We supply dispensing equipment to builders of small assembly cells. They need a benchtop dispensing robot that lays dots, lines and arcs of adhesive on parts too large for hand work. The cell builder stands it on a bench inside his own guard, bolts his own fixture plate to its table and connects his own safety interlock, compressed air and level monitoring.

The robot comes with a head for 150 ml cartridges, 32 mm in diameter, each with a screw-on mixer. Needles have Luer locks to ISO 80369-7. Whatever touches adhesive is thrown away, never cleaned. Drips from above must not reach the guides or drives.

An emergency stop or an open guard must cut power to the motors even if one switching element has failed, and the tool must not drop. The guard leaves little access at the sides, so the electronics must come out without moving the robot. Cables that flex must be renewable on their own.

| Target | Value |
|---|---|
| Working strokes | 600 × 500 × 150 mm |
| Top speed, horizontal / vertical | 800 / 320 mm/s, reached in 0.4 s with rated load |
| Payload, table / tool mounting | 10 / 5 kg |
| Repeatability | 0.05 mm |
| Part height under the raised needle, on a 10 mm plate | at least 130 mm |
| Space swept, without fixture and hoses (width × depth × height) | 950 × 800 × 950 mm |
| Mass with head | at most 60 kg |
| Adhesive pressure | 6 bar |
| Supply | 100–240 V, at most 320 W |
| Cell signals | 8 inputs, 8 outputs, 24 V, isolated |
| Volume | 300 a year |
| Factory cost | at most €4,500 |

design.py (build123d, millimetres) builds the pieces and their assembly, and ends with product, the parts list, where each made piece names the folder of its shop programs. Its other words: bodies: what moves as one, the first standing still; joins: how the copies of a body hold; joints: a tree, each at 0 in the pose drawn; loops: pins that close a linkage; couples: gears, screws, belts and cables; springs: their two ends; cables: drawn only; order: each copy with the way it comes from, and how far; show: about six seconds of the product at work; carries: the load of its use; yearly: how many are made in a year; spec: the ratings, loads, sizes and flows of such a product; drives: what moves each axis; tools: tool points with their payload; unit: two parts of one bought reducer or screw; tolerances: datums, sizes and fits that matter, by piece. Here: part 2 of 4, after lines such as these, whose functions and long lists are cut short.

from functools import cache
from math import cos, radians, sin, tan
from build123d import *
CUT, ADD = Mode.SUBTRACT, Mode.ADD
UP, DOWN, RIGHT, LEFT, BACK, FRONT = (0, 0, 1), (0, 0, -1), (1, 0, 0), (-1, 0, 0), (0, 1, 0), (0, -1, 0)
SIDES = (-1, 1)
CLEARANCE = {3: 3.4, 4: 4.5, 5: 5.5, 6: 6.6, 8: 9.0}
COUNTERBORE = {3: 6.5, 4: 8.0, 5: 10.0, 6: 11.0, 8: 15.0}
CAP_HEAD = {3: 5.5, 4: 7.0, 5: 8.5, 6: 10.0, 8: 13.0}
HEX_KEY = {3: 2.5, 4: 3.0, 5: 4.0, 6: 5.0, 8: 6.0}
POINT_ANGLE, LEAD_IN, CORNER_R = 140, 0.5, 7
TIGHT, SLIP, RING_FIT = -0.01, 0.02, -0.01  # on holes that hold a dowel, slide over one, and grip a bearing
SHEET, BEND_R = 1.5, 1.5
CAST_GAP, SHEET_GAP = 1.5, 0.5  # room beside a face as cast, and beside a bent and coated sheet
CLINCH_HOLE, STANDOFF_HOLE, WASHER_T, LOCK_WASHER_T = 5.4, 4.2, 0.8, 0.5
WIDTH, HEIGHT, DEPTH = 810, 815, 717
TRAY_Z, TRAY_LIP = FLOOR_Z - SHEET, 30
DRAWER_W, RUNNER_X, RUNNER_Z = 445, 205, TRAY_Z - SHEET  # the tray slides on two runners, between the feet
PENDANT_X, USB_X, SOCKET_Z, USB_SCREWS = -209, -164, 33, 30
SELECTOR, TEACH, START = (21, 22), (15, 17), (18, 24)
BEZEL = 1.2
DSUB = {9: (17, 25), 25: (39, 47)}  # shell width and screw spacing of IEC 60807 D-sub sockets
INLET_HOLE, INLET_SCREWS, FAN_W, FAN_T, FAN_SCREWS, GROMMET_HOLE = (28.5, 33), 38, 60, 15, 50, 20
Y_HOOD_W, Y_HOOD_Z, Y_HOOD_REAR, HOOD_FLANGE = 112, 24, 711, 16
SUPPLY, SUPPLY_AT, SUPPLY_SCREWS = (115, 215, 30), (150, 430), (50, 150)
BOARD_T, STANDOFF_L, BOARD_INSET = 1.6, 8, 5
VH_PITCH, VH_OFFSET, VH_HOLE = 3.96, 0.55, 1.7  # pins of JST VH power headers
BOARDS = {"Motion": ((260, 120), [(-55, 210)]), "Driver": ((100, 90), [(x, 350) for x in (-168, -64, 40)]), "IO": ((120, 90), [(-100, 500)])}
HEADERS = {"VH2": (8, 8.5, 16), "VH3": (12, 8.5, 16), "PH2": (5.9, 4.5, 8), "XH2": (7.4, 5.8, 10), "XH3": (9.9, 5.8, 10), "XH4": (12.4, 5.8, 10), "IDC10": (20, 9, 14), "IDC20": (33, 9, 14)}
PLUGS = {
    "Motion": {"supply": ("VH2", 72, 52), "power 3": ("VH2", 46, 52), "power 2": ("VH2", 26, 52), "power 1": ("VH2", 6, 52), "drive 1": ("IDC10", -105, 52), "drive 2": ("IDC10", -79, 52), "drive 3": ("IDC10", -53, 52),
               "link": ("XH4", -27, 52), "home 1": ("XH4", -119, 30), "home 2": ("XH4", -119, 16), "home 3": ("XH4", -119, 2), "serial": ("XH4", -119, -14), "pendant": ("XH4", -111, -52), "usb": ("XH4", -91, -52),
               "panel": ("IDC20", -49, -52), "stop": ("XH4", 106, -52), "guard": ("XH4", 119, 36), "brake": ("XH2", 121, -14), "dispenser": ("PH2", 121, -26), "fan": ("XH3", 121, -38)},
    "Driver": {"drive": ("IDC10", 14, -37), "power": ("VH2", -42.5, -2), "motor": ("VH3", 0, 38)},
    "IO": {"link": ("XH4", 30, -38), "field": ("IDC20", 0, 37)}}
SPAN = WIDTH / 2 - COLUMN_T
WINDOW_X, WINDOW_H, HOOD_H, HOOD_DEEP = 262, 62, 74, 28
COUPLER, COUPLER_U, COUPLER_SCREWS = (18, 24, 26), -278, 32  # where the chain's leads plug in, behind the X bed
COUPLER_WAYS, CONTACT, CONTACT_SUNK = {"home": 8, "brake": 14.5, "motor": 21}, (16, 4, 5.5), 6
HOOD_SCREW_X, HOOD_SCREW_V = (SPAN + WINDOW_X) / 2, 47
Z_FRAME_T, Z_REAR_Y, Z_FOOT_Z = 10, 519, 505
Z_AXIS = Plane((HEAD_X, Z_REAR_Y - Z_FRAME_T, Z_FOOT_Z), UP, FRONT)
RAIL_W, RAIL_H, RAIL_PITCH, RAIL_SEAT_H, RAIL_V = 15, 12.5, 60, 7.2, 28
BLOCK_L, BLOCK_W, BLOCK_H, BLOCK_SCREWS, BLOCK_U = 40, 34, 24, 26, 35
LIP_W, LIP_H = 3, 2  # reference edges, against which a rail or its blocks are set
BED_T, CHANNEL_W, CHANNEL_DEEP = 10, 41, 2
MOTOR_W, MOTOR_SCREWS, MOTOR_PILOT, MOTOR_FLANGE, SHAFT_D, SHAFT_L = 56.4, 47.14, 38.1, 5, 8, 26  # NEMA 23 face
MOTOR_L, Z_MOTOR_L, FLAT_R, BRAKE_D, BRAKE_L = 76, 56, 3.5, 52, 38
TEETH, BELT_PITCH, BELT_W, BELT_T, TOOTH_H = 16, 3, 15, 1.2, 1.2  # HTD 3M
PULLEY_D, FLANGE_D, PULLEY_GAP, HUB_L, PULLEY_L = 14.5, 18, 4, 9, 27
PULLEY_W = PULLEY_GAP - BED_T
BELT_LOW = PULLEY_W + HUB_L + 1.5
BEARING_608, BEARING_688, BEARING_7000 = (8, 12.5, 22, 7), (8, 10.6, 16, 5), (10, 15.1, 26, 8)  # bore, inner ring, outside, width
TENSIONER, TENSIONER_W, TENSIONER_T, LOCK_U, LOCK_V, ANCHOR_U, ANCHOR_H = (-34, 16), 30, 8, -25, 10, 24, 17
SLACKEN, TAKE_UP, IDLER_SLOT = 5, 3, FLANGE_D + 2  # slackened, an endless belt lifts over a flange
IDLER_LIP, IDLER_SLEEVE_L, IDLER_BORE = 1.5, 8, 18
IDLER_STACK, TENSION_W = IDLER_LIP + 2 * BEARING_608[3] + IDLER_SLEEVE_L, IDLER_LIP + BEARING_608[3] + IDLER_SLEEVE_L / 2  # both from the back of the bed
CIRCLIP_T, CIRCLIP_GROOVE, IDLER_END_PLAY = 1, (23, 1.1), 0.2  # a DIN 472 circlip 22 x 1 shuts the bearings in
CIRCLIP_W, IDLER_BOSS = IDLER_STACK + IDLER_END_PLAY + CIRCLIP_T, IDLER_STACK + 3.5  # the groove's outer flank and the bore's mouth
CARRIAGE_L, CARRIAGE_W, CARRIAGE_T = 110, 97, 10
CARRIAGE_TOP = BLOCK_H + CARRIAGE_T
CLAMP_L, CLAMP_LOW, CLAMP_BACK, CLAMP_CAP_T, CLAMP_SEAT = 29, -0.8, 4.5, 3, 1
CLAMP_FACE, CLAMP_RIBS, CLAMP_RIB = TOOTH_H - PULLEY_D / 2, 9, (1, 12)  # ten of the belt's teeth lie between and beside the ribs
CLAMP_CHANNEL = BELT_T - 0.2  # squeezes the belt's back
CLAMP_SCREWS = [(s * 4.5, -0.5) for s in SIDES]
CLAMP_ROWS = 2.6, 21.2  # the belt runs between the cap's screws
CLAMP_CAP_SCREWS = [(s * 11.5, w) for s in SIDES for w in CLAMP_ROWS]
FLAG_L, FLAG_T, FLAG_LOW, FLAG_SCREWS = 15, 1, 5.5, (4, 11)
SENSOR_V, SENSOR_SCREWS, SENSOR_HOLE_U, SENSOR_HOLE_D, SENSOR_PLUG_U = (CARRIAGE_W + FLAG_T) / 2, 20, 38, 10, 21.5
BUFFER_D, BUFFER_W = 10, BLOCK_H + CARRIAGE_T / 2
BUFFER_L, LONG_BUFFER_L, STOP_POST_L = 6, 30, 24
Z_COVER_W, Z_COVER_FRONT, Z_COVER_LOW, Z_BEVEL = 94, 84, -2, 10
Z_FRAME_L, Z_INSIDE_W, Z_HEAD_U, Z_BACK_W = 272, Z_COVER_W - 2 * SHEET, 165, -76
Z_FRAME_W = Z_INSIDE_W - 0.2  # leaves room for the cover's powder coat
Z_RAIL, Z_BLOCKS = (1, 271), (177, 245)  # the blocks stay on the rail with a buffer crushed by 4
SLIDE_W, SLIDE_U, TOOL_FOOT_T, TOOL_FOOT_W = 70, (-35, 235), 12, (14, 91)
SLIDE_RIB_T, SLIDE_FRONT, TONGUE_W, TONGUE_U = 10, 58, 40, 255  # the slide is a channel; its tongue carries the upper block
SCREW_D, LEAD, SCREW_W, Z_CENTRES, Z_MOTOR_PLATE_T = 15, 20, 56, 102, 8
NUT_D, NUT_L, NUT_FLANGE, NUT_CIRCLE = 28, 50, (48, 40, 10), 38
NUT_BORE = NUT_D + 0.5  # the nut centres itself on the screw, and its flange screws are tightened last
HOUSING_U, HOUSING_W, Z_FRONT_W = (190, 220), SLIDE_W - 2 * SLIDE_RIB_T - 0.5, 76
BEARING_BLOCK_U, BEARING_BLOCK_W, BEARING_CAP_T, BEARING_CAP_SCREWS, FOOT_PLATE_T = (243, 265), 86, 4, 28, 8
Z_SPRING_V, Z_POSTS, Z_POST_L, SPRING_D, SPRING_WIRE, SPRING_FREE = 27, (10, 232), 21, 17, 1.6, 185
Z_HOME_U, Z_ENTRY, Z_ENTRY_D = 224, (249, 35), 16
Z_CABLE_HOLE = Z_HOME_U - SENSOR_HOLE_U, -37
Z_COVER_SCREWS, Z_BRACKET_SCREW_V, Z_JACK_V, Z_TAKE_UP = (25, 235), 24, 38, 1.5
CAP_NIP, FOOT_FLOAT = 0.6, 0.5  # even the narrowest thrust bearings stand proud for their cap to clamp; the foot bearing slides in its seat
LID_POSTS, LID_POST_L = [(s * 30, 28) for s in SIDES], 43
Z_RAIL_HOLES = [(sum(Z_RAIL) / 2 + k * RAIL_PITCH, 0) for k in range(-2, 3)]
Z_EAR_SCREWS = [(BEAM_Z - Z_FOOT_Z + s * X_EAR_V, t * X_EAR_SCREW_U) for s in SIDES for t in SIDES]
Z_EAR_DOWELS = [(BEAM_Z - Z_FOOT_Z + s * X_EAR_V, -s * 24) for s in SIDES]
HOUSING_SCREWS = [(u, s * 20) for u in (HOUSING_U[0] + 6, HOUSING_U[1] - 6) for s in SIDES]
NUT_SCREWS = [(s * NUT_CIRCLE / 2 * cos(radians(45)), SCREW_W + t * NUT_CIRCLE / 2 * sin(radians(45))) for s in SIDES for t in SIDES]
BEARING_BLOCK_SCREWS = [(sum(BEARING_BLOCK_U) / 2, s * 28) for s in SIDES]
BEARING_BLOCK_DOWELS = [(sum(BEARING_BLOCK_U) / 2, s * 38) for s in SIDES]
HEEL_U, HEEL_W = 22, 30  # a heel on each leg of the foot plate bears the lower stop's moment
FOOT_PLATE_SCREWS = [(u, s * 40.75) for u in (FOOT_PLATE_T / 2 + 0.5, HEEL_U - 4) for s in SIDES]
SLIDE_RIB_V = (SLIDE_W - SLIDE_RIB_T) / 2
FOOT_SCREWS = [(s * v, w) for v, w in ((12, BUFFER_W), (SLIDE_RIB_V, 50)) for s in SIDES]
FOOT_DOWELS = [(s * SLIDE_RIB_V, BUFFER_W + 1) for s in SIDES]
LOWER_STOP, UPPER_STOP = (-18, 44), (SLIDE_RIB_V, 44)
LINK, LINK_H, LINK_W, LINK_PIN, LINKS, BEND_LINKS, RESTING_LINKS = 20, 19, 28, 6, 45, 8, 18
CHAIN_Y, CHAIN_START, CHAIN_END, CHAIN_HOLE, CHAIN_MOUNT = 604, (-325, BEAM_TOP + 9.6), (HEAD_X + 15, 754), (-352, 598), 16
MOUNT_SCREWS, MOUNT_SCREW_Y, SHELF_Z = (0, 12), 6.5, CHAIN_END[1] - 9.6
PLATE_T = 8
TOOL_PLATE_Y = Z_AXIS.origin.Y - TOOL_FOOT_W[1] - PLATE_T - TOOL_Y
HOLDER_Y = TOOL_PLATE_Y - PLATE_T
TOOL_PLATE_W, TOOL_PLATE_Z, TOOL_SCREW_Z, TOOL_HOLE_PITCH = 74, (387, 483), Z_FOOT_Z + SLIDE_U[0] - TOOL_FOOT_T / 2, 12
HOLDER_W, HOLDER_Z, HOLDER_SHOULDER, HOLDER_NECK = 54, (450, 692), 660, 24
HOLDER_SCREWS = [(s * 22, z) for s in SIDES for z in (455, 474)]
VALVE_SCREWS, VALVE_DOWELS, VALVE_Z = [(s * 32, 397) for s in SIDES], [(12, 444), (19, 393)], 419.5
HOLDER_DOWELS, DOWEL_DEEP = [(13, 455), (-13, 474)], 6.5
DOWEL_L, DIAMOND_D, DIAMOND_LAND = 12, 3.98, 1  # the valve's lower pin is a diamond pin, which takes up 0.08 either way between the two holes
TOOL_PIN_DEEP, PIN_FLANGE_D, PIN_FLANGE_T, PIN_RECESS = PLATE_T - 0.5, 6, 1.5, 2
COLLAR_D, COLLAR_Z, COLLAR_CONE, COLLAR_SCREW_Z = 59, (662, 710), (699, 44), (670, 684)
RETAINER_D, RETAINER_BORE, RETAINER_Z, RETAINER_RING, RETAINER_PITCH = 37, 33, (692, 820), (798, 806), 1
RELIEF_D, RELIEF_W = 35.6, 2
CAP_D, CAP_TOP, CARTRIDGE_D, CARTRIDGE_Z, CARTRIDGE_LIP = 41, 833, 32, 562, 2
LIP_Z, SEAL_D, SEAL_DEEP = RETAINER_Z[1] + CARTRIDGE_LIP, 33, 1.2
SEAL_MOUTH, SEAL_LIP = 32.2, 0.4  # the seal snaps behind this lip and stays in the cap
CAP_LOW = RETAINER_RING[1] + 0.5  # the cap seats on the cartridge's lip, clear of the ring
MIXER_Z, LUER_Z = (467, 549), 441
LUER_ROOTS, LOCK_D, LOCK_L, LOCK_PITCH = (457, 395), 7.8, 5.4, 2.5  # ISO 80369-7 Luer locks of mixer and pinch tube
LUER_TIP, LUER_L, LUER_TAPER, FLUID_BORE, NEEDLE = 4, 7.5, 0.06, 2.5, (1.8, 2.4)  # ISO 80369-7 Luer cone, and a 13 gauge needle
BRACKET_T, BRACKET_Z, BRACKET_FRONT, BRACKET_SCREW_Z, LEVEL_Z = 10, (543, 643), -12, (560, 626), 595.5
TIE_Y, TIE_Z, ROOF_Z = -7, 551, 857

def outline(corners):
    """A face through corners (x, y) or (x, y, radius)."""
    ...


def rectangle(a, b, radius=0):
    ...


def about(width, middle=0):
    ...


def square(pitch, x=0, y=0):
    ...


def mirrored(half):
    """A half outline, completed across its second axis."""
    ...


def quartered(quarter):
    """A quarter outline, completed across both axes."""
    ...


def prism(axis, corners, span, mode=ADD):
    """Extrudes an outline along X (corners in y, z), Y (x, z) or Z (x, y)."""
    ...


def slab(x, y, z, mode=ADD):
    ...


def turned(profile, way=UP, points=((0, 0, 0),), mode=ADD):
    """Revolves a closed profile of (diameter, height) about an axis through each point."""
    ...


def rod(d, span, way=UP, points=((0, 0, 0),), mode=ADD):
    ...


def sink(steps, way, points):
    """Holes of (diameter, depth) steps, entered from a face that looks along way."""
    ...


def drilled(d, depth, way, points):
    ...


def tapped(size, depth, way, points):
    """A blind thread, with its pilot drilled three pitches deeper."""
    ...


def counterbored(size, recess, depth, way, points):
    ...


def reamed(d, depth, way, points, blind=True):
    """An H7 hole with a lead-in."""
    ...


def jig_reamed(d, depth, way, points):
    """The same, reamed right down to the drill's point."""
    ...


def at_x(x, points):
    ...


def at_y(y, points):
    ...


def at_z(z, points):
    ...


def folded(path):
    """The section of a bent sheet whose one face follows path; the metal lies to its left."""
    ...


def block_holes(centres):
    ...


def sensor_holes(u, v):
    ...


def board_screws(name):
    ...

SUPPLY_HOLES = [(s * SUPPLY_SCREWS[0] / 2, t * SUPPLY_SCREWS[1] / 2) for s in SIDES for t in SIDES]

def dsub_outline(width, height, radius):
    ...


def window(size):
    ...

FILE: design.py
def make_x_hood():
    # Covers the X motor behind the beam
    half, long, reach = HOOD_H / 2, (SPAN - WINDOW_X) / 2 + 2, BEND_R + SHEET
    with BuildPart() as hood:
        prism("X", folded(mirrored([(half + HOOD_FLANGE, SHEET), (half, SHEET), (half, HOOD_DEEP)])), about(2 * (long - reach) - 3))
        prism("Y", folded(mirrored([(long, 0.5), (long, HOOD_DEEP)])), about(HOOD_H - 2 * reach - 3))
        for s in SIDES:  # the top runs on over the corners and past the ends, so that drips fall clear
            slab(sorted((s * (long - reach - 1.5), s * (long + 3))), (-half, SHEET - half), (0, HOOD_DEEP))
        drilled(CLEARANCE[4], SHEET, UP, [(0, s * HOOD_SCREW_V, SHEET) for s in SIDES])
    return hood.part


def make_tensioner_lid():
    # Closes the window over the X tensioner
    with BuildPart() as lid:
        prism("Z", rectangle(about(SPAN - WINDOW_X + 8), about(2 * HOOD_SCREW_V + 14), 3), (0, SHEET))
        drilled(CLEARANCE[4], SHEET, UP, [(0, s * HOOD_SCREW_V, SHEET) for s in SIDES])
    return lid.part


# Belt drives of X and Y


def make_clamp_block():
    with BuildPart() as block:
        slab(about(CLAMP_L), (CLAMP_FACE, CLAMP_BACK), (CLAMP_LOW, BLOCK_H + CLAMP_SEAT))
        for k in range(CLAMP_RIBS):
            slab(about(CLAMP_RIB[0], (k - CLAMP_RIBS // 2) * BELT_PITCH), (CLAMP_FACE - TOOTH_H, CLAMP_FACE), about(CLAMP_RIB[1], BELT_LOW + BELT_W / 2))
        tapped(4, 9, UP, at_z(BLOCK_H + CLAMP_SEAT, CLAMP_SCREWS))
        tapped(3, 6, FRONT, at_y(CLAMP_FACE, CLAMP_CAP_SCREWS))
    return block.part


CLAMP_CAP_V = CLAMP_FACE - TOOTH_H - BELT_T - CLAMP_CAP_T


def make_clamp_cap():
    with BuildPart() as cap:
        slab(about(CLAMP_L), (CLAMP_CAP_V, CLAMP_FACE), (CLAMP_LOW, BLOCK_H - 0.2))
        slab(about(CLAMP_L), (CLAMP_FACE - TOOTH_H - CLAMP_CHANNEL, CLAMP_FACE), CLAMP_ROWS, CUT)
        drilled(3.2, CLAMP_FACE - CLAMP_CAP_V, BACK, at_y(CLAMP_FACE, CLAMP_CAP_SCREWS))
    return cap.part


def make_tensioner():
    """Slides behind the bed, and holds the idler's two bearings in one bore, between a lip and a circlip."""
    fit, deep, slot = BEARING_608[2] + RING_FIT, IDLER_BOSS - IDLER_LIP, CLEARANCE[4] / 2
    with BuildPart() as block:
        prism("Z", rectangle(TENSIONER, about(TENSIONER_W), 2), (-TENSIONER_T, 0))
        prism("Z", rectangle((-TENSIONER_W / 2, TENSIONER[1]), about(TENSIONER_W), 2), (-IDLER_BOSS, 0))
        for s in SIDES:
            prism("Z", rectangle((LOCK_U - TAKE_UP - slot, LOCK_U + SLACKEN + slot), about(2 * slot, s * LOCK_V), slot), (-TENSIONER_T, 0), CUT)
        sink([(fit + 2 * LEAD_IN, 0), (fit, LEAD_IN), (fit, deep), (IDLER_BORE, deep), (IDLER_BORE, IDLER_BOSS)], DOWN, [(0, 0, -IDLER_BOSS)])
        rod(CIRCLIP_GROOVE[0], (-CIRCLIP_W, CIRCLIP_GROOVE[1] - CIRCLIP_W), mode=CUT)
        drilled(4, TENSIONER[1], RIGHT, [(TENSIONER[1], 0, -TENSION_W)])
    return block.part


def make_tension_anchor():
    with BuildPart() as anchor:
        prism("Z", rectangle(about(TENSIONER_T), about(TENSIONER_W), 1), (-ANCHOR_H, 0))
        drilled(CLEARANCE[4], ANCHOR_H, UP, [(0, s * LOCK_V, 0) for s in SIDES])
        drilled(CLEARANCE[4], TENSIONER_T, RIGHT, [(TENSIONER_T / 2, 0, -TENSION_W)])
    return anchor.part


IDLER_BEARING_W = (-BED_T - IDLER_LIP - BEARING_608[3], -BED_T - IDLER_STACK)
PIN_PRESS, PIN_SHOULDER, PIN_NOSE, PIN_GROOVE = 8.005, 11, 7.98, (6, 0.75)  # a k5 seat; the groove takes a DIN 6799 clip
COLLAR_W, CLIP_W = IDLER_BEARING_W[0] + BEARING_608[3], IDLER_BEARING_W[1] - PIN_GROOVE[1]
PIN_ENDS = CLIP_W - 2, PULLEY_W + PULLEY_L - 1


def make_idler_pin():
    """Turns with the toothed idler; its collar sets the idler in line with the motor's pulley."""
    low, high = PIN_ENDS
    with BuildPart() as pin:
        turned([(0, low), (PIN_PRESS - 1, low), (PIN_PRESS, low + 0.5), (PIN_PRESS, COLLAR_W), (PIN_SHOULDER, COLLAR_W), (PIN_SHOULDER, PULLEY_W), (PIN_NOSE, PULLEY_W),
                (PIN_NOSE, high - 0.5), (PIN_NOSE - 1, high), (0, high)])
        turned(rectangle((PIN_GROOVE[0], PIN_SHOULDER), (CLIP_W, CLIP_W + PIN_GROOVE[1])), mode=CUT)
    return pin.part


def make_flag():
    with BuildPart() as flag:
        prism("Y", rectangle((0, FLAG_L), (FLAG_LOW, CARRIAGE_TOP - 0.5), 1), (0, FLAG_T))
        drilled(CLEARANCE[3], FLAG_T, BACK, [(u, FLAG_T, BUFFER_W) for u in FLAG_SCREWS])
    return flag.part


# Z module

Z_SENSOR_V = -(SLIDE_W + FLAG_T) / 2
Z_MOTOR_W = SCREW_W - Z_CENTRES
Z_PLATE_TOP = Z_FRAME_L + Z_MOTOR_PLATE_T
Z_TOP = HEIGHT - Z_FOOT_Z
Z_BLOCK_HOLES = block_holes([(u, 0) for u in Z_BLOCKS])
BLOCK_TOP = BEARING_BLOCK_U[1] - CAP_NIP
CAP_HOLES = square(BEARING_CAP_SCREWS, 0, SCREW_W)


def make_z_frame():
    # Backbone of the Z module
    back = -Z_FRAME_T
    with BuildPart() as frame:
        slab((0, Z_FRAME_L), about(Z_FRAME_W), (back, 0))
        slab((0, Z_FRAME_L), (-RAIL_W / 2 - LIP_W, -RAIL_W / 2), (0, LIP_H))
        drilled(4, Z_FRAME_T, UP, at_z(0, Z_RAIL_HOLES + [(Z_POSTS[1], Z_SPRING_V)]))
        drilled(3, Z_FRAME_T, UP, at_z(0, sensor_holes(Z_HOME_U, Z_SENSOR_V)))
        drilled(SENSOR_HOLE_D, Z_FRAME_T, UP, at_z(0, [Z_CABLE_HOLE]))
        counterbored(4, 4.5, Z_FRAME_T, UP, at_z(0, Z_EAR_SCREWS))
        reamed(4 + SLIP, Z_FRAME_T, DOWN, at_z(back, Z_EAR_DOWELS), blind=False)
        reamed(4 + TIGHT, Z_FRAME_T, UP, at_z(0, BEARING_BLOCK_DOWELS), blind=False)
        counterbored(5, 5.2, Z_FRAME_T, DOWN, at_z(back, BEARING_BLOCK_SCREWS))
        counterbored(3, 3.5, Z_FRAME_T, DOWN, at_z(back, FOOT_PLATE_SCREWS))
        tapped(4, 9, RIGHT, [(Z_FRAME_L, s * Z_BRACKET_SCREW_V, back / 2) for s in SIDES])
        for s in SIDES:
            tapped(3, 6, (0, s, 0), [(u, s * Z_FRAME_W / 2, back / 2) for u in Z_COVER_SCREWS])
    return frame.part


def make_z_slide():
    low, high = SLIDE_U
    side, tongue, groove_end = SLIDE_W / 2, TONGUE_W / 2, HOUSING_U[0] - 10
    with BuildPart() as slide:
        prism("Z", [(u, v, r) for v, u, r in mirrored([(side, low, 0), (side, high, 0), (tongue, high, 6.5), (tongue, TONGUE_U, 0)])], (BLOCK_H, CARRIAGE_TOP))
        for s in SIDES:
            slab(SLIDE_U, about(SLIDE_RIB_T, s * SLIDE_RIB_V), (CARRIAGE_TOP, SLIDE_FRONT))
            slab((low, groove_end), about(3, s * (side - 3.5)), (SLIDE_FRONT - 1, SLIDE_FRONT), CUT)
            rod(3, (SLIDE_FRONT - 1, SLIDE_FRONT), UP, [(groove_end, s * (side - 3.5), 0)], CUT)
        for u in Z_BLOCKS:
            slab(about(BLOCK_L / 2, u), (-BLOCK_W / 2 - LIP_W, -BLOCK_W / 2), (BLOCK_H - LIP_H, BLOCK_H))
        counterbored(4, 4.5, CARRIAGE_T, UP, at_z(CARRIAGE_TOP, Z_BLOCK_HOLES))
        drilled(4, CARRIAGE_T, UP, at_z(CARRIAGE_TOP, HOUSING_SCREWS))
        tapped(4, 9.5, DOWN, [(Z_POSTS[0], Z_SPRING_V, BLOCK_H)])
        drilled(COUNTERBORE[4], CARRIAGE_T, UP, at_z(CARRIAGE_TOP, Z_EAR_SCREWS))
        tapped(5, 12, LEFT, at_x(low, FOOT_SCREWS))
        jig_reamed(4 + TIGHT, DOWEL_DEEP + 0.5, LEFT, at_x(low, FOOT_DOWELS))
        tapped(3, 5, FRONT, [(high - u, -side, BUFFER_W) for u in FLAG_SCREWS])
    return slide.part


def make_nut_housing():
    # Ties the ball nut to the slide
    with BuildPart() as housing:
        slab(HOUSING_U, about(HOUSING_W), (CARRIAGE_TOP, Z_FRONT_W))
        reamed(NUT_BORE, HOUSING_U[1] - HOUSING_U[0], RIGHT, [(HOUSING_U[1], 0, SCREW_W)], blind=False)
        tapped(5, 12, RIGHT, at_x(HOUSING_U[1], NUT_SCREWS))
        drilled(CLEARANCE[4], Z_FRONT_W - CARRIAGE_TOP, UP, at_z(Z_FRONT_W, HOUSING_SCREWS))
    return housing.part


def make_bearing_block():
    # Holds the ball screw's pair of angular-contact bearings, and bridges the slide's tongue
    low, high = BEARING_BLOCK_U[0], BLOCK_TOP
    outside, deep = BEARING_7000[2], 2 * BEARING_7000[3] - CAP_NIP
    with BuildPart() as block:
        prism("X", mirrored([(TONGUE_W / 2 + 2, CARRIAGE_TOP + 2.5, 5.5), (TONGUE_W / 2 + 2, 0), (BEARING_BLOCK_W / 2, 0), (BEARING_BLOCK_W / 2, Z_FRONT_W, 20)]), (low, high))
        sink([(outside + 2 * LEAD_IN, 0), (outside, LEAD_IN), (outside, deep), (21, deep), (21, high - low)], RIGHT, [(high, 0, SCREW_W)])
        tapped(3, 7, RIGHT, at_x(high, CAP_HOLES))
        tapped(4, 10, RIGHT, at_x(high, LID_POSTS))
        tapped(4, 6, LEFT, at_x(low, [UPPER_STOP]))
        tapped(5, 13, DOWN, at_z(0, BEARING_BLOCK_SCREWS))
        reamed(4 + SLIP, 6.5, DOWN, at_z(0, BEARING_BLOCK_DOWELS))
    return block.part


def make_bearing_cap():
    # Clamps the outer rings of the thrust bearings and stays clear of the block; its screws are drawn evenly to 0.3 N m
    with BuildPart() as cap:
        prism("Z", window((BEARING_CAP_SCREWS + 10, BEARING_CAP_SCREWS + 10)), (0, BEARING_CAP_T))
        fillet(cap.edges().filter_by(Axis.Z), 5)
        drilled(21, BEARING_CAP_T, UP, [(0, 0, BEARING_CAP_T)])
        drilled(CLEARANCE[3], BEARING_CAP_T, UP, at_z(BEARING_CAP_T, square(BEARING_CAP_SCREWS)))
    return cap.part


def make_foot_plate():
    # Closes the housing round the slide, steadies the ball screw's foot and carries the lower stop
    half, front = Z_INSIDE_W / 2 - SHEET_GAP, Z_COVER_FRONT - SHEET - SHEET_GAP
    inner, outer = about(SLIDE_RIB_T + 3, SLIDE_RIB_V)
    outside, width = BEARING_688[2], BEARING_688[3] + FOOT_FLOAT
    with BuildPart() as plate:
        prism("X", mirrored([(inner, CARRIAGE_TOP + 3, 2), (inner, SLIDE_FRONT + 3, 4.5), (outer, SLIDE_FRONT + 3, 4.5), (outer, 0), (half, 0), (half, front - Z_BEVEL), (half - Z_BEVEL, front)]), (0, FOOT_PLATE_T))
        for s in SIDES:
            slab((FOOT_PLATE_T, HEEL_U), sorted((s * outer, s * half)), (0, HEEL_W))
        sink([(outside + 2 * LEAD_IN, 0), (outside, LEAD_IN), (outside, width), (13, width), (13, FOOT_PLATE_T)], RIGHT, [(FOOT_PLATE_T, 0, SCREW_W)])
        drilled(4, FOOT_PLATE_T, RIGHT, at_x(FOOT_PLATE_T, [LOWER_STOP]))
        tapped(3, 8, DOWN, at_z(0, FOOT_PLATE_SCREWS))
    return plate.part


Z_LUG = about(6, -Z_FRAME_T - SLACKEN - 3.5)


def make_motor_bracket():
    # Slides on the frame's top to tension the Z belt
    half, slot, screw = Z_INSIDE_W / 2 - 1.5, CLEARANCE[4] / 2, -Z_FRAME_T / 2
    with BuildPart() as bracket:
        prism("X", rectangle(about(2 * half), (Z_BACK_W, 3)), (Z_FRAME_L, Z_PLATE_TOP))
        for s in SIDES:
            slab((Z_FRAME_L - 8, Z_FRAME_L), sorted((s * (Z_JACK_V - 5), s * half)), Z_LUG)
            prism("X", rectangle(about(2 * slot, s * Z_BRACKET_SCREW_V), (screw - SLACKEN - slot, screw + Z_TAKE_UP + slot), slot), (Z_FRAME_L, Z_PLATE_TOP), CUT)
        drilled(4, Z_LUG[1] - Z_LUG[0], UP, [(Z_FRAME_L - 4, s * Z_JACK_V, Z_LUG[1]) for s in SIDES])
        reamed(MOTOR_PILOT + 0.1, Z_MOTOR_PLATE_T, LEFT, [(Z_FRAME_L, 0, Z_MOTOR_W)], blind=False)
        drilled(4, Z_MOTOR_PLATE_T, LEFT, at_x(Z_FRAME_L, square(MOTOR_SCREWS, 0, Z_MOTOR_W)))
        tapped(3, 6, DOWN, [(Z_FRAME_L + Z_MOTOR_PLATE_T / 2, s * Z_JACK_V, Z_BACK_W) for s in SIDES])
    return bracket.part


def make_z_cover():
    half, back = Z_COVER_W / 2, Z_BACK_W - SHEET
    with BuildPart() as cover:
        prism("X", folded(mirrored([(half, back), (half, Z_COVER_FRONT - Z_BEVEL), (half - Z_BEVEL, Z_COVER_FRONT)])), (Z_COVER_LOW, Z_TOP - SHEET - SHEET_GAP))
        prism("Y", rectangle((Z_COVER_LOW - 10, Z_HEAD_U), (back - 10, -Z_FRAME_T), 4), about(Z_COVER_W), CUT)
        for s in SIDES:
            drilled(CLEARANCE[3], SHEET, (0, s, 0), [(u, s * half, -Z_FRAME_T / 2) for u in Z_COVER_SCREWS])
    return cover.part


SHELF_U, SHELF_V, SHELF_L = SHELF_Z - Z_FOOT_Z, (-4, 18), 32
LID_EAVES = 5  # the lid stands so far over the Z cover, and sheds drips
SHELF_SCREWS = [(CHAIN_END[0] - CHAIN_MOUNT - d, CHAIN_Y + MOUNT_SCREW_Y) for d in MOUNT_SCREWS]


def make_z_back():
    # Lid, back and floor of the Z housing in one piece, with a shelf for the chain
    half, back, front, reach = Z_INSIDE_W / 2 - SHEET_GAP, Z_BACK_W - SHEET, Z_COVER_FRONT - SHEET - SHEET_GAP, BEND_R + SHEET
    with BuildPart() as lid:
        prism("Y", folded([(Z_HEAD_U, -Z_FRAME_T - 1), (Z_HEAD_U, back), (Z_TOP, back), (Z_TOP, front)]), about(2 * half))
        prism("X", mirrored([(half, back), (half, front - Z_BEVEL), (half - Z_BEVEL, front)]), (0, Z_TOP), Mode.INTERSECT)
        roof, eaves = (Z_TOP - SHEET, Z_TOP), Z_COVER_W / 2 + LID_EAVES
        prism("X", rectangle(about(2 * eaves), (back + reach, Z_COVER_FRONT + LID_EAVES), 3), roof)
        for s in SIDES:
            slab(roof, sorted((s * half, s * eaves)), (back - LID_EAVES, 0))
        # The shelf is bent out from above, and roofs the window that it leaves
        root = SHELF_U + BEND_R
        slab((root - SHELF_L - 4, root), (SHELF_V[0] - 1.5, SHELF_V[1] + 1.5), (back, Z_BACK_W), CUT)
        prism("Y", folded([(SHELF_U, back - SHELF_L), (SHELF_U, back), (root + 1, back)]), SHELF_V)
        drilled(STANDOFF_HOLE, SHEET, RIGHT, [Z_AXIS.to_local_coords(Vector(x, y, SHELF_Z)) for x, y in SHELF_SCREWS])
        drilled(CLEARANCE[3], SHEET, DOWN, [(Z_FRAME_L + Z_MOTOR_PLATE_T / 2, s * Z_JACK_V, back) for s in SIDES])
        drilled(Z_ENTRY_D, SHEET, DOWN, [(*Z_ENTRY, back)])
    return lid.part


SPRING_ENDS = Z_POSTS[0] - 2 - SPRING_WIRE / 2, Z_POSTS[1] + 2 + SPRING_WIRE / 2  # its hooks lie round the posts
SPRING_L = SPRING_ENDS[1] - SPRING_ENDS[0]


def make_spring():
    # Takes 8 to 37 N of the slide's weight off the motor, with 790 MPa at most in its hooks; the brake holds the slide
    eye = SPRING_D - 2 * SPRING_WIRE
    with BuildPart() as spring:
        turned(rectangle((eye, SPRING_D), (0, SPRING_L)))
        rod(eye, (-SPRING_D, SPRING_D), BACK, [(0, 0, SPRING_D / 2 - SPRING_WIRE / 2), (0, 0, SPRING_L - SPRING_D / 2 + SPRING_WIRE / 2)], CUT)
    return spring.part


TOOL_SCREWS = [(k * TOOL_HOLE_PITCH, TOOL_SCREW_Z) for k in (-1, 0, 1)]
TOOL_DOWELS = [(2 * s * TOOL_HOLE_PITCH, TOOL_SCREW_Z) for s in SIDES]


def make_tool_foot():
    low = SLIDE_U[0] - TOOL_FOOT_T

    def on_edge(points):
        return [(z - Z_FOOT_Z, -x, TOOL_FOOT_W[1]) for x, z in points]

    with BuildPart() as foot:
        prism("X", rectangle(about(TOOL_PLATE_W), TOOL_FOOT_W, 3), (low, SLIDE_U[0]))
        counterbored(5, 5.5, TOOL_FOOT_T, LEFT, at_x(low, FOOT_SCREWS))
        reamed(4 + SLIP, TOOL_FOOT_T, RIGHT, at_x(SLIDE_U[0], FOOT_DOWELS), blind=False)
        tapped(4, 10, UP, on_edge(TOOL_SCREWS))
        reamed(4 + TIGHT, DOWEL_DEEP, UP, on_edge(TOOL_DOWELS))
    return foot.part


# Dispensing head


def make_tool_plate():
    with BuildPart() as plate:
        prism("Y", rectangle(about(TOOL_PLATE_W), TOOL_PLATE_Z, 2), (TOOL_PLATE_Y, TOOL_PLATE_Y + PLATE_T))
        counterbored(4, 4.5, PLATE_T, FRONT, at_y(TOOL_PLATE_Y, TOOL_SCREWS))
        drilled(4, PLATE_T, FRONT, at_y(TOOL_PLATE_Y, HOLDER_SCREWS + VALVE_SCREWS))
        reamed(4 + TIGHT, PLATE_T, FRONT, at_y(TOOL_PLATE_Y, HOLDER_DOWELS + VALVE_DOWELS[:1]), blind=False)
        sink([(PIN_FLANGE_D + 0.5, 0), (PIN_FLANGE_D + 0.5, PIN_RECESS), (4 + TIGHT, PIN_RECESS), (4 + TIGHT, PLATE_T)], FRONT, at_y(TOOL_PLATE_Y, VALVE_DOWELS[1:]))
        reamed(4 + SLIP, PLATE_T, BACK, at_y(TOOL_PLATE_Y + PLATE_T, TOOL_DOWELS), blind=False)
    return plate.part


COLLAR_RECESS = 5.5


def make_holder_plate():
    half, neck = HOLDER_W / 2, HOLDER_NECK / 2
    with BuildPart() as plate:
        prism("Y", mirrored([(half, HOLDER_Z[0], 1), (half, HOLDER_SHOULDER - 12, 12), (neck, HOLDER_SHOULDER + 3, 8), (neck, HOLDER_Z[1], 3)]), (HOLDER_Y, TOOL_PLATE_Y))
        drilled(CLEARANCE[4], PLATE_T, FRONT, at_y(HOLDER_Y, HOLDER_SCREWS))
        reamed(4 + SLIP, 5, BACK, at_y(TOOL_PLATE_Y, HOLDER_DOWELS))
        counterbored(4, COLLAR_RECESS, PLATE_T, BACK, [(0, TOOL_PLATE_Y, z) for z in COLLAR_SCREW_Z])
        tapped(4, 10, LEFT, [(-half, HOLDER_Y + PLATE_T / 2, z) for z in BRACKET_SCREW_Z])
    return plate.part


BRACKET_X = -HOLDER_W / 2 - BRACKET_T


def make_sensor_bracket():
    with BuildPart() as bracket:
        prism("X", rectangle((BRACKET_FRONT, TOOL_PLATE_Y + 1.5), BRACKET_Z, 3), (BRACKET_X, -HOLDER_W / 2))
        counterbored(4, 4.5, BRACKET_T, LEFT, [(BRACKET_X, HOLDER_Y + PLATE_T / 2, z) for z in BRACKET_SCREW_Z])
        drilled(8, BRACKET_T, LEFT, [(BRACKET_X, 0, LEVEL_Z)])
        drilled(CLEARANCE[3], BRACKET_T, LEFT, [(BRACKET_X, TIE_Y, TIE_Z)])
    return bracket.part


def make_collar():
    low, high = COLLAR_Z
    with BuildPart() as collar:
        turned([(RETAINER_BORE + 1, low), (COLLAR_D - 1, low), (COLLAR_D, low + 0.5), (COLLAR_D, COLLAR_CONE[0]), (COLLAR_CONE[1], high), (RETAINER_D, high), (RETAINER_D, RETAINER_Z[0]),
                (RETAINER_BORE, RETAINER_Z[0]), (RETAINER_BORE, low + 0.5)])
        slab(about(COLLAR_D), (HOLDER_Y, COLLAR_D), COLLAR_Z, CUT)
        tapped(4, 7, BACK, [(0, HOLDER_Y, z) for z in COLLAR_SCREW_Z])
    return collar.part


def make_retainer():
    low, high = RETAINER_Z
    with BuildPart() as tube:
        turned([(RETAINER_BORE, low), (RETAINER_D - 1.4, low), (RETAINER_D, low + 0.7), (RETAINER_D, RETAINER_RING[0]), (CAP_D, RETAINER_RING[0] + 2), (CAP_D, RETAINER_RING[1]), (RETAINER_D, RETAINER_RING[1]),
                (RETAINER_D, high - 0.7), (RETAINER_D - 1.4, high), (RETAINER_BORE, high)])
        turned(rectangle((RELIEF_D, CAP_D), (RETAINER_RING[1], RETAINER_RING[1] + RELIEF_W)), mode=CUT)
    return tube.part


def make_retainer_cap():
    with BuildPart() as cap:
        turned([(RETAINER_D, CAP_LOW), (CAP_D, CAP_LOW), (CAP_D, CAP_TOP - 1), (CAP_D - 2, CAP_TOP), (5, CAP_TOP), (5, LIP_Z + SEAL_DEEP), (SEAL_D, LIP_Z + SEAL_DEEP), (SEAL_D, LIP_Z + SEAL_LIP),
                (SEAL_MOUTH, LIP_Z + SEAL_LIP), (SEAL_MOUTH, LIP_Z), (RETAINER_D, LIP_Z)])
    return cap.part


def circuit_board(name):
    with BuildPart() as board:
        prism("Z", rectangle(*[about(v) for v in BOARDS[name][0]], 2), (0, BOARD_T))
        drilled(3.2, BOARD_T, UP, at_z(BOARD_T, board_screws(name)))
        power_pins = [(x + (k - (int(kind[2]) - 1) / 2) * VH_PITCH, y + VH_OFFSET) for kind, x, y in PLUGS[name].values() if "VH" in kind for k in range(int(kind[2]))]
        if power_pins:
            drilled(VH_HOLE, BOARD_T, UP, at_z(BOARD_T, power_pins))
    return board.part


def make_motion_board():
    return circuit_board("Motion")


def make_driver_board():
    return circuit_board("Driver")


def make_io_board():
    return circuit_board("IO")

# Bought parts, to their catalogue sizes


def hexagon(across, span, mode=ADD):
    r = across / 2 / cos(radians(30))
    prism("Z", [(r * cos(radians(60 * k)), r * sin(radians(60 * k))) for k in range(6)], span, mode)


@cache
def make_screw(standard, d, length):
    shank = [(0, -length), (d * 0.77, -length), (d, d * 0.12 - length)]
    head, top, key = {"ISO4762": ([(d, 0), (CAP_HEAD[d], 0), (CAP_HEAD[d], 0.9 * d), (CAP_HEAD[d] * 0.9, d)], d, HEX_KEY[d]),
                      "ISO7380": ([(d, 0), (1.9 * d, 0), (1.9 * d, 0.08 * d), (1.72 * d, 0.22 * d), (1.3 * d, 0.42 * d), (0.78 * d, 0.55 * d)], 0.55 * d, 0.63 * d),
                      "ISO10642": ([(d, -0.62 * d), (2.24 * d, 0)], 0, 0.63 * d),
                      "ISO4026": ([(d, 0)], 0, d / 2)}[standard]
    with BuildPart() as screw:
        turned(shank + head + [(0, top)])
        hexagon(key, (top - 0.4 * d, top), CUT)
    return screw.part


@cache
def make_ring(bore, outside, length):
    """Washers, bearing rings, standoffs and the like."""
    with BuildPart() as ring:
        turned(rectangle((bore, outside), (0, length)))
    return ring.part


def make_inner_ring(bearing):
    return make_ring(bearing[0], bearing[1], bearing[3])


def make_outer_ring(bearing):
    return make_ring(bearing[1] + 0.4, bearing[2], bearing[3])


@cache
def make_nut(d, across, height):
    with BuildPart() as nut:
        hexagon(across, (0, height))
        rod(d, (0, height), mode=CUT)
    return nut.part


def make_lock_nut():
    with BuildPart() as nut:
        add(make_nut(4, 7, 3.2))
        turned([(4, 3.2), (6.6, 3.2), (6.6, 4.5), (5.6, 5), (4, 5)])
    return nut.part


@cache
def make_dowel(d, length):
    with BuildPart() as dowel:
        turned([(0, 0), (0.8 * d, 0), (d, d / 10), (d, length - d / 10), (0.8 * d, length), (0, length)])
    return dowel.part


def make_diamond_pin():
    """Its shank is pressed in up to the flange, which the valve covers; its head bears on two lands only, which lie across the way to the round dowel."""
    seat, land = TOOL_PIN_DEEP - PIN_RECESS, DIAMOND_LAND / 2
    head = (seat + PIN_FLANGE_T, DOWEL_L)
    with BuildPart() as pin:
        turned([(0, head[0]), (DIAMOND_D, head[0]), (DIAMOND_D, DOWEL_L - 1), (DIAMOND_D - 1, DOWEL_L), (0, DOWEL_L)])
        prism("Z", quartered([(DIAMOND_D / 3, land), (land, DIAMOND_D / 2)]), head, Mode.INTERSECT)
        turned([(0, 0), (3.2, 0), (4, 0.4), (4, seat), (PIN_FLANGE_D, seat), (PIN_FLANGE_D, head[0]), (0, head[0])])
    return pin.part


@cache
def make_clinch_nut():
    with BuildPart() as nut:
        turned([(4, -0.9), (CLINCH_HOLE, -0.9), (CLINCH_HOLE, 0), (7.9, 0), (7.9, 2), (4, 2)])
    return nut.part


@cache
def make_chain_nut():
    with BuildPart() as nut:
        turned([(3, -0.9), (STANDOFF_HOLE, -0.9), (STANDOFF_HOLE, 0), (6.3, 0), (6.3, 1.5), (3, 1.5)])
    return nut.part


def make_earth_stud():
    with BuildPart() as stud:
        turned([(0, 0), (4, 0), (4, 11.5), (3.1, 12), (0, 12)])
    return stud.part


def make_earth_lug():
    with BuildPart() as lug:
        rod(9, (0, WASHER_T))
        slab(about(4), (0, 9), (0, WASHER_T))
        rod(4, (8, 16), BACK, [(0, 0, 2.2)])
        rod(4.3, (0, WASHER_T), mode=CUT)
    return lug.part


@cache
def make_clip():
    with BuildPart() as clip:
        turned(rectangle((PIN_GROOVE[0], 12), (0, 0.7)))
        prism("Z", [(0, -2.5), (3, -2.5), (7, -3.6), (7, 3.6), (3, 2.5), (0, 2.5)], (0, 0.7), CUT)
    return clip.part


@cache
def make_circlip():
    # DIN 472, as it lies in its groove; its band is of even width
    outside, band, lug, eye, spread = CIRCLIP_GROOVE[0], 2.5, 4.2, 2, 60
    with BuildPart() as circlip:
        with BuildSketch():
            Circle(outside / 2)
            Circle(outside / 2 - band, mode=CUT)
            add(outline([(0, 0), *[(outside, s * outside * tan(radians(spread / 2))) for s in SIDES]]), mode=CUT)
            with PolarLocations(outside / 2 - band, 2, -spread / 2, 2 * spread):
                Circle(lug - band)
                Circle(eye / 2, mode=CUT)
        extrude(amount=CIRCLIP_T)
    return circlip.part


def rail_section(play=0.0):
    half = RAIL_W / 2 + play
    return mirrored([(half, 0), (half, 4.5 - play), (half - 1.8, 6), (half - 1.8, 8), (half, 9.5 + play), (half, RAIL_H - 1 + play), (half - 1, RAIL_H + play)])


@cache
def make_rail(length, holes):
    with BuildPart() as rail:
        prism("X", rail_section(), about(length))
        sink([(7.5, 0), (7.5, RAIL_H - RAIL_SEAT_H), (4.5, RAIL_H - RAIL_SEAT_H), (4.5, RAIL_H)], UP, [((k - (holes - 1) / 2) * RAIL_PITCH, 0, RAIL_H) for k in range(holes)])
    return rail.part


@cache
def make_block():
    with BuildPart() as block:
        slab(about(BLOCK_L - 16), about(BLOCK_W), (4.5, BLOCK_H))
        prism("X", rectangle(about(BLOCK_W - 1), (4.5, BLOCK_H - 1), 1), about(BLOCK_L))
        prism("X", rail_section(0.04), about(BLOCK_L), CUT)
        drilled(4, 6, UP, at_z(BLOCK_H, block_holes([(0, 0)])))
    return block.part


MOTOR_SOCKET = (MOTOR_W / 2 + 6.5, 16)  # out from the axis, and up from the rear face


@cache
def make_stator(length):
    half, neck = MOTOR_W / 2, MOTOR_SCREWS / 2 - 4.5
    quarter = [(half, -neck, 1), (half, neck, 1), (neck, neck, 3)]
    with BuildPart() as stator:
        prism("Z", rectangle(about(MOTOR_W), about(MOTOR_W), 4), (-MOTOR_FLANGE, 0))
        prism("Z", [(x * c - y * s, x * s + y * c, r) for c, s in ((1, 0), (0, 1), (-1, 0), (0, -1)) for x, y, r in quarter], (-length, -MOTOR_FLANGE))
        rod(MOTOR_PILOT, (0, 1.6))
        slab((half, half + 13), about(14), (2 - length, MOTOR_SOCKET[1] - length))
        drilled(5, MOTOR_FLANGE, UP, at_z(0, square(MOTOR_SCREWS)))
        rod(SHAFT_D + 0.06, (4 - length, 1.6), mode=CUT)
        rod(28.4, (14.9 - length, -14.9), mode=CUT)
    return stator.part


BRAKE_SOCKET = (BRAKE_D / 2 + 4, 12, 9 - Z_MOTOR_L - BRAKE_L)  # out from the axis, its width, and its level


def make_brake():
    # Spring-applied brake on the Z motor's rear shaft; 1 N m holds 310 N at the slide
    out, wide, level = BRAKE_SOCKET
    with BuildPart() as brake:
        turned([(0, -BRAKE_L), (BRAKE_D, -BRAKE_L, 2), (BRAKE_D, 0), (0, 0)], UP, [(0, 0, -Z_MOTOR_L)])
        slab(about(12, out - 2), about(wide), about(10, level))
    return brake.part


def shaft_flats(span):
    slab((FLAT_R, SHAFT_D), about(SHAFT_D), span, CUT)
    slab(about(SHAFT_D), (FLAT_R, SHAFT_D), span, CUT)


@cache
def make_rotor(length):
    with BuildPart() as rotor:
        turned([(0, 5 - length), (SHAFT_D, 5 - length), (SHAFT_D, 15 - length), (28, 15 - length), (28, -15), (SHAFT_D, -15), (SHAFT_D, SHAFT_L - 0.5), (SHAFT_D - 1, SHAFT_L), (0, SHAFT_L)])
        shaft_flats((PULLEY_GAP + 1, SHAFT_L))
    return rotor.part


SET_SCREW_WAYS = RIGHT, BACK


@cache
def make_pulley():
    with BuildPart() as pulley:
        rod(PULLEY_D, (HUB_L, PULLEY_L))
        with BuildSketch(Plane.XY.offset(HUB_L)):
            with PolarLocations(PULLEY_D / 2 - 0.25, TEETH):
                Circle(0.95)
        extrude(amount=PULLEY_L - HUB_L, mode=CUT)
        rod(FLANGE_D, (0, HUB_L + 1))
        rod(FLANGE_D, (PULLEY_L - 1, PULLEY_L))
        rod(SHAFT_D, (0, PULLEY_L), mode=CUT)
        for way in SET_SCREW_WAYS:
            rod(3, (0, FLANGE_D), way, [(0, 0, HUB_L / 2)], CUT)
    return pulley.part


def make_belt(centres):
    # The belt's corded back
    with BuildPart() as belt:
        with BuildSketch():
            with Locations((centres / 2, 0)):
                SlotCenterToCenter(centres, PULLEY_D + 2 * BELT_T)
                SlotCenterToCenter(centres, PULLEY_D, mode=CUT)
        extrude(amount=BELT_W)
    return belt.part


@cache
def make_sensor():
    with BuildPart() as sensor:
        slab(about(27), about(6.4), (0, 3))
        slab((13.5, SENSOR_PLUG_U), about(6.4), (0, 4.5))  # its keyed socket and plug
        for s in SIDES:
            slab(about(7), about(2, s * 2.2), (3, 11))
        drilled(3.2, 3, UP, at_z(3, sensor_holes(0, 0)))
    return sensor.part


@cache
def make_buffer(d, length):
    with BuildPart() as buffer:
        turned([(0, -5), (4, -5), (4, 0), (d, 0), (d, length - 1), (d - 2, length), (0, length)])
    return buffer.part


@cache
def make_stop_post():
    with BuildPart() as post:
        hexagon(8, (0, STOP_POST_L))
        rod(4, (-5, 0))
        drilled(4, 7, UP, [(0, 0, STOP_POST_L)])
    return post.part


def make_coupler():
    wide, long, high = COUPLER
    with BuildPart() as coupler:
        prism("Z", rectangle(about(wide), about(COUPLER_SCREWS + 8), 2), (0, 3))
        slab(about(wide), about(long), (0, high))
        drilled(CLEARANCE[3], 3, UP, [(0, s * COUPLER_SCREWS / 2, 3) for s in SIDES])
        for z in COUPLER_WAYS.values():
            slab(about(CONTACT[0]), (-long / 2, CONTACT_SUNK + CONTACT[1] - long / 2), about(CONTACT[2], z), CUT)
    return coupler.part


def make_coupler_contact():
    # The poles of one coupler as one solid
    with BuildPart() as contact:
        slab(about(CONTACT[0]), about(CONTACT[1], CONTACT_SUNK + (CONTACT[1] - COUPLER[1]) / 2), about(CONTACT[2]))
    return contact.part


SCREW_SHOULDER = BEARING_BLOCK_U[1] - 2 * BEARING_7000[3]
SCREW_FOOT = FOOT_PLATE_T - BEARING_688[3]
Z_PULLEY_U = Z_FRAME_L + PULLEY_GAP
LOCKNUT_L = 7


def make_ball_screw():
    top, journal, neck = Z_FRAME_L + SHAFT_L, BEARING_7000[0], BEARING_BLOCK_U[1] + LOCKNUT_L + 1
    with BuildPart() as screw:
        turned([(0, SCREW_FOOT - 1), (SHAFT_D - 1, SCREW_FOOT - 1), (SHAFT_D, SCREW_FOOT - 0.5), (SHAFT_D, FOOT_PLATE_T), (10.4, FOOT_PLATE_T), (10.4, FOOT_PLATE_T + 3), (SCREW_D, FOOT_PLATE_T + 5),
                (SCREW_D, SCREW_SHOULDER), (journal, SCREW_SHOULDER), (journal, neck), (SHAFT_D, neck), (SHAFT_D, top - 0.5), (SHAFT_D - 1, top), (0, top)])
        shaft_flats((Z_PULLEY_U + 1, top))
    return screw.part


def make_ball_nut():
    outside, flats, thick = NUT_FLANGE
    with BuildPart() as nut:
        rod(outside, (0, thick))
        slab(about(flats), about(outside), (0, thick), Mode.INTERSECT)
        rod(NUT_D - 0.02, (thick - NUT_L, 0))
        rod(SCREW_D + 0.06, (thick - NUT_L, thick), mode=CUT)
        drilled(CLEARANCE[5], thick, UP, [(w - SCREW_W, v, thick) for v, w in NUT_SCREWS])
    return nut.part


def make_locknut():
    with BuildPart() as nut:
        hexagon(14, (1, LOCKNUT_L))
        rod(14, (0, 1))
        rod(BEARING_7000[0], (0, LOCKNUT_L), mode=CUT)
    return nut.part


@cache
def make_spring_post():
    with BuildPart() as post:
        rod(4, (-8, Z_POST_L))
        hexagon(7, (0, 3))
        rod(7, (Z_POST_L, Z_POST_L + 2))
    return post.part


def make_lid_post():
    """Stands under the Z housing's lid, so that a hand cannot press it onto the pulleys."""
    with BuildPart() as post:
        hexagon(7, (0, LID_POST_L))
        rod(4, (-8, 0))
    return post.part


def chain_cheeks(inner):
    """A link's side plates: inside with pins at x = 0, outside with eyes at x = LINK."""
    r, edge, layer = LINK_H / 2, LINK_W / 2, 1.9
    for s in SIDES:
        out, within = sorted((s * (edge - layer), s * edge)), sorted((s * (edge - 2 * layer - 0.2), s * (edge - layer - 0.2)))
        if inner:
            prism("Y", [(-r, -r, r), (LINK - 6, -r), (LINK - 6, r), (-r, r, r)], within)
            rod(LINK_PIN, sorted((s * (edge - 3), s * edge)), BACK)
        prism("Y", [(6, -r), (LINK + r, -r, r), (LINK + r, r, r), (6, r)], out)
        rod(LINK_PIN + 0.2, out, BACK, [(LINK, 0, 0)], CUT)
        slab((6, LINK - 6), sorted((s * (edge - 2 * layer - 0.2), s * edge)), about(LINK_H))
        turned(rectangle((LINK_PIN, LINK_H + 0.4), sorted((s * (edge - layer - 0.2), s * edge))), BACK, mode=CUT)
        rod(LINK_H + 0.4, sorted((s * (edge - 2 * layer - 0.2), s * (edge - layer))), BACK, [(LINK, 0, 0)], CUT)


@cache
def make_link():
    with BuildPart() as link:
        chain_cheeks(True)
        for s in SIDES:
            slab((6, LINK - 6), about(LINK_W - 4), about(1.5, s * (LINK_H - 1.5) / 2))
    return link.part


def mount_floor(x, way):
    """A chain bracket's floor, with the two screw holes, reckoned from its pin."""
    low = -LINK_H / 2 - 0.1
    slab(x, about(LINK_W), (low, low + 1.5))
    drilled(CLEARANCE[3], 1.5, UP, [(way - CHAIN_MOUNT - d, MOUNT_SCREW_Y, low + 1.5) for d in MOUNT_SCREWS])


def make_fixed_mount():
    r = LINK_H / 2
    with BuildPart() as mount:
        chain_cheeks(False)
        for s in SIDES:
            prism("Y", [(-19, -r), (8, -r), (8, r), (-3, r, 20), (-19, -3)], about(1.9, s * (LINK_W - 1.9) / 2))
        mount_floor((-19, 9), LINK)
        slab((-15, 9), (-12, 1), (-r - 1, -r + 1.5), CUT)
    return mount.part


def make_moving_mount():
    edge = LINK_W / 2
    with BuildPart() as mount:
        for s in SIDES:
            prism("Y", [(-22, -LINK_H / 2), (-15, -LINK_H / 2), (-15, -4), (4, -4, 4), (4, 4, 4), (-22, 4)], sorted((s * (edge - 4), s * (edge - 2.1))))
            rod(LINK_PIN, sorted((s * (edge - 3), s * edge)), BACK)
        mount_floor((-33, -12.5), 0)
    return mount.part


@cache
def make_foot():
    # Rubber pad and steel stud as one solid
    with BuildPart() as foot:
        turned([(0, 0), (26, 0, 2), (30, 10), (18, 10), (18, RUNNER_Z), (8, RUNNER_Z), (8, TRAY_Z + 15), (0, TRAY_Z + 15)])
    return foot.part


def make_supply():
    w, d, h = SUPPLY
    with BuildPart() as supply:
        slab(about(w), about(d), (0, h))
        slab(about(w - 6), (-d / 2, 14 - d / 2), (14, h), CUT)
        for k in range(1, 9):
            slab(about(1.2, 9.5 * (k - 4.5)), (-d / 2, 14 - d / 2), (14, 20))
        for k in range(6):
            turned(rectangle((12 + 8 * k, 16 + 8 * k), (h - 1, h)), UP, [(15, 60, 0)], CUT)
        drilled(4, 5, DOWN, at_z(0, SUPPLY_HOLES))
    return supply.part


def make_fan():
    with BuildPart() as fan:
        prism("Z", rectangle(about(FAN_W), about(FAN_W), 4), (-FAN_T, 0))
        rod(FAN_W - 3, (-FAN_T, 0), mode=CUT)
        rod(24, (-14, 0))
        for a, b in ((FAN_W - 2, 3), (3, FAN_W - 2)):
            slab(about(a), about(b), (-2, 0))
        with PolarLocations(19, 7):
            with Locations((0, 0, -8.5)):
                Box(17, 12, 1, rotation=(40, 0, 0))
        drilled(4.3, FAN_T, UP, at_z(0, square(FAN_SCREWS)))
    return fan.part


def make_inlet():
    """IEC 60320 C14 inlet with fuse drawer and filter."""
    with BuildPart() as inlet:
        prism("Z", rectangle(about(INLET_SCREWS + 8), about(37), 4), (0, 3))
        slab(about(INLET_HOLE[0] - 0.5), about(INLET_HOLE[1] - 0.5), (-40, 0))
        prism("Z", mirrored([(12.2, -2, 1), (12.2, 9), (7, 14.3)]), (-14, 3), CUT)
        slab(about(22), (-14, -5), (2.4, 3), CUT)
        for x, y in ((-7, 4), (7, 4), (0, 8)):
            slab(about(2, x), about(4, y), (-14, 0))
        drilled(CLEARANCE[3], 3, UP, [(s * INLET_SCREWS / 2, 0, 3) for s in SIDES])
    return inlet.part


@cache
def make_dsub(pins):
    """The flange lies behind the panel, whose face is z = 0."""
    width, screws = DSUB[pins]
    with BuildPart() as socket:
        prism("Z", rectangle(about(screws + 6), about(12.5), 1), (-SHEET - 4, -SHEET))
        prism("Z", dsub_outline(width + 0.6, 8.4, 2), (-SHEET - 12, 4.5))
        for row, count in ((1.42, pins // 2 + 1), (-1.42, pins // 2)):
            drilled(1.1, 4, UP, [(2.77 * (k - (count - 1) / 2), row, 4.5) for k in range(count)])
        drilled(3, 4, UP, [(s * screws / 2, 0, -SHEET) for s in SIDES])
    return socket.part


@cache
def make_jack_post():
    with BuildPart() as post:
        hexagon(4.75, (0, 4.8))
        rod(3, (-5, 0))
        drilled(2.5, 3.5, UP, [(0, 0, 4.8)])
    return post.part


def make_usb():
    """USB type A socket for a panel."""
    with BuildPart() as socket:
        prism("Z", rectangle(about(USB_SCREWS + 8), about(11), 5), (-SHEET - 6, -SHEET))
        slab(about(18), about(10), (-24, -SHEET))
        slab(about(14.5), about(7), (-SHEET, 0.5))
        slab(about(12.5), about(5.1), (-9, 0.5), CUT)
        slab(about(11), (0.3, 2.1), (-9, 0))
        drilled(3, 6, UP, [(s * USB_SCREWS / 2, 0, -SHEET) for s in SIDES])
    return socket.part


@cache
def make_round_body(bezel, high, deep):
    """A control or socket for a 16 mm hole."""
    with BuildPart() as body:
        turned([(0, -deep), (14, -deep), (14, -12), (16, -12), (16, 0), (bezel, 0), (bezel, high), (0, high)])
    return body.part


def make_round_cap():
    with BuildPart() as cap:
        turned([(0, 6), (17, 6), (17, 10.5, 1.2), (0, 10.5)])
    return cap.part


def make_mushroom():
    with BuildPart() as knob:
        turned([(0, 9), (19, 9), (19, 13), (28.5, 15), (28.5, 23, 2.5), (12, 25), (0, 25)])
    return knob.part


def make_stop_disc():
    with BuildPart() as disc:
        turned([(20, 0), (43, 0), (43, 0.8), (20, 0.8)])
    return disc.part


def make_shorting_plug():
    with BuildPart() as plug:
        turned([(0, 6), (18, 6), (18, 1), (21, 1), (21, 12), (15, 15), (15, 28, 2), (0, 28)])
    return plug.part


@cache
def make_snap_body(size, high, deep):
    """A rectangular control that snaps into the panel."""
    w, h = [v - 2 * BEZEL for v in size]
    with BuildPart() as body:
        prism("Z", rectangle(about(size[0]), about(size[1]), 0.8), (0, high))
        slab(about(w), about(h), (-deep, 0))
        prism("X", mirrored([(h / 2, -SHEET - 5), (h / 2 + 0.6, -SHEET - 0.6), (h / 2 + 0.6, -SHEET)]), about(w / 2))
    return body.part


def make_selector():
    """Two push-wheel digits, each with a window and two keys."""
    with BuildPart() as selector:
        add(make_snap_body(SELECTOR, 2.5, 24))
        for s in SIDES:
            slab(about(4, s * 4), about(6), (1.7, 2.5), CUT)
            for t in SIDES:
                slab(about(5, s * 4), about(2.5, t * 7.5), (2.5, 4.5))
    return selector.part


def make_teach_key():
    with BuildPart() as key:
        prism("X", [(-5.5, 2), (5.5, 2), (5.5, 5.5), (0, 3.4), (-5.5, 3)], about(10))
    return key.part


def make_start_key():
    with BuildPart() as key:
        prism("Z", rectangle(about(START[0] - 4), about(START[1] - 4), 1), (7, 10))
    return key.part


POWER = (21, 15)


def make_power_key():
    with BuildPart() as key:
        prism("Y", [(-8, 2), (8, 2), (8, 5), (0, 3.2), (-8, 3)], about(10))
    return key.part


def make_grommet(hole):
    with BuildPart() as grommet:
        turned([(hole - 4, -3.5), (hole + 4, -3.5), (hole + 4, -SHEET), (hole, -SHEET), (hole, 0), (hole + 4, 0), (hole + 4, 2), (hole - 4, 2)])
    return grommet.part


@cache
def make_header(kind):
    # A keyed header, soldered to its board, and the plug that pulls out of it, as one solid
    w, d, h = HEADERS[kind]
    with BuildPart() as header:
        slab(about(w), about(d), (0, h * 0.6))
        slab(about(w - 1.4), about(d - 1.8), (0, h))
        slab(about(3), (0, d / 2), (0, h * 0.85))
    return header.part


def make_cartridge():
    top = RETAINER_Z[1]
    with BuildPart() as cartridge:
        turned([(5, MIXER_Z[1] + 3), (10, MIXER_Z[1] + 3), (10, CARTRIDGE_Z), (CARTRIDGE_D, CARTRIDGE_Z + 6), (CARTRIDGE_D, top), (35, top), (35, top + CARTRIDGE_LIP), (29, top + CARTRIDGE_LIP),
                (29, CARTRIDGE_Z + 8), (5, CARTRIDGE_Z + 2)])
    return cartridge.part


def make_plunger():
    with BuildPart() as plunger:
        turned([(0, 760), (29, 766), (29, 784), (26.5, 784), (26.5, 767.5), (0, 762)])
    return plunger.part


def make_mixer_nut():
    low = MIXER_Z[1]
    with BuildPart() as nut:
        turned([(5, low), (11, low), (16, low + 3), (16, CARTRIDGE_Z), (10, CARTRIDGE_Z), (10, low + 3), (5, low + 3)])
        hexagon(14.5, (low, CARTRIDGE_Z), Mode.INTERSECT)
    return nut.part


def luer_cone(root, span, grip=0.0):
    """Diameter and height at two distances from the tip of a Luer cone that hangs from root."""
    return [(LUER_TIP + LUER_TAPER * z - grip, root - LUER_L + z) for z in span]


def make_mixer():
    root, high = LUER_ROOTS[0], MIXER_Z[1]
    with BuildPart() as mixer:
        turned([(FLUID_BORE, root - LUER_L), *luer_cone(root, (0, LUER_L)), (8.5, root), (8.5, high), (5, high), (5, root + 3), (FLUID_BORE, root + 1)])
    return mixer.part


def make_mixer_collar():
    """The threaded collar of the mixer's Luer lock."""
    root = LUER_ROOTS[0]
    with BuildPart() as collar:
        turned([(LOCK_D, root - LOCK_L), (12, root - LOCK_L), (12, MIXER_Z[0]), (8.5, MIXER_Z[0]), (8.5, root), (LOCK_D, root)])
    return collar.part
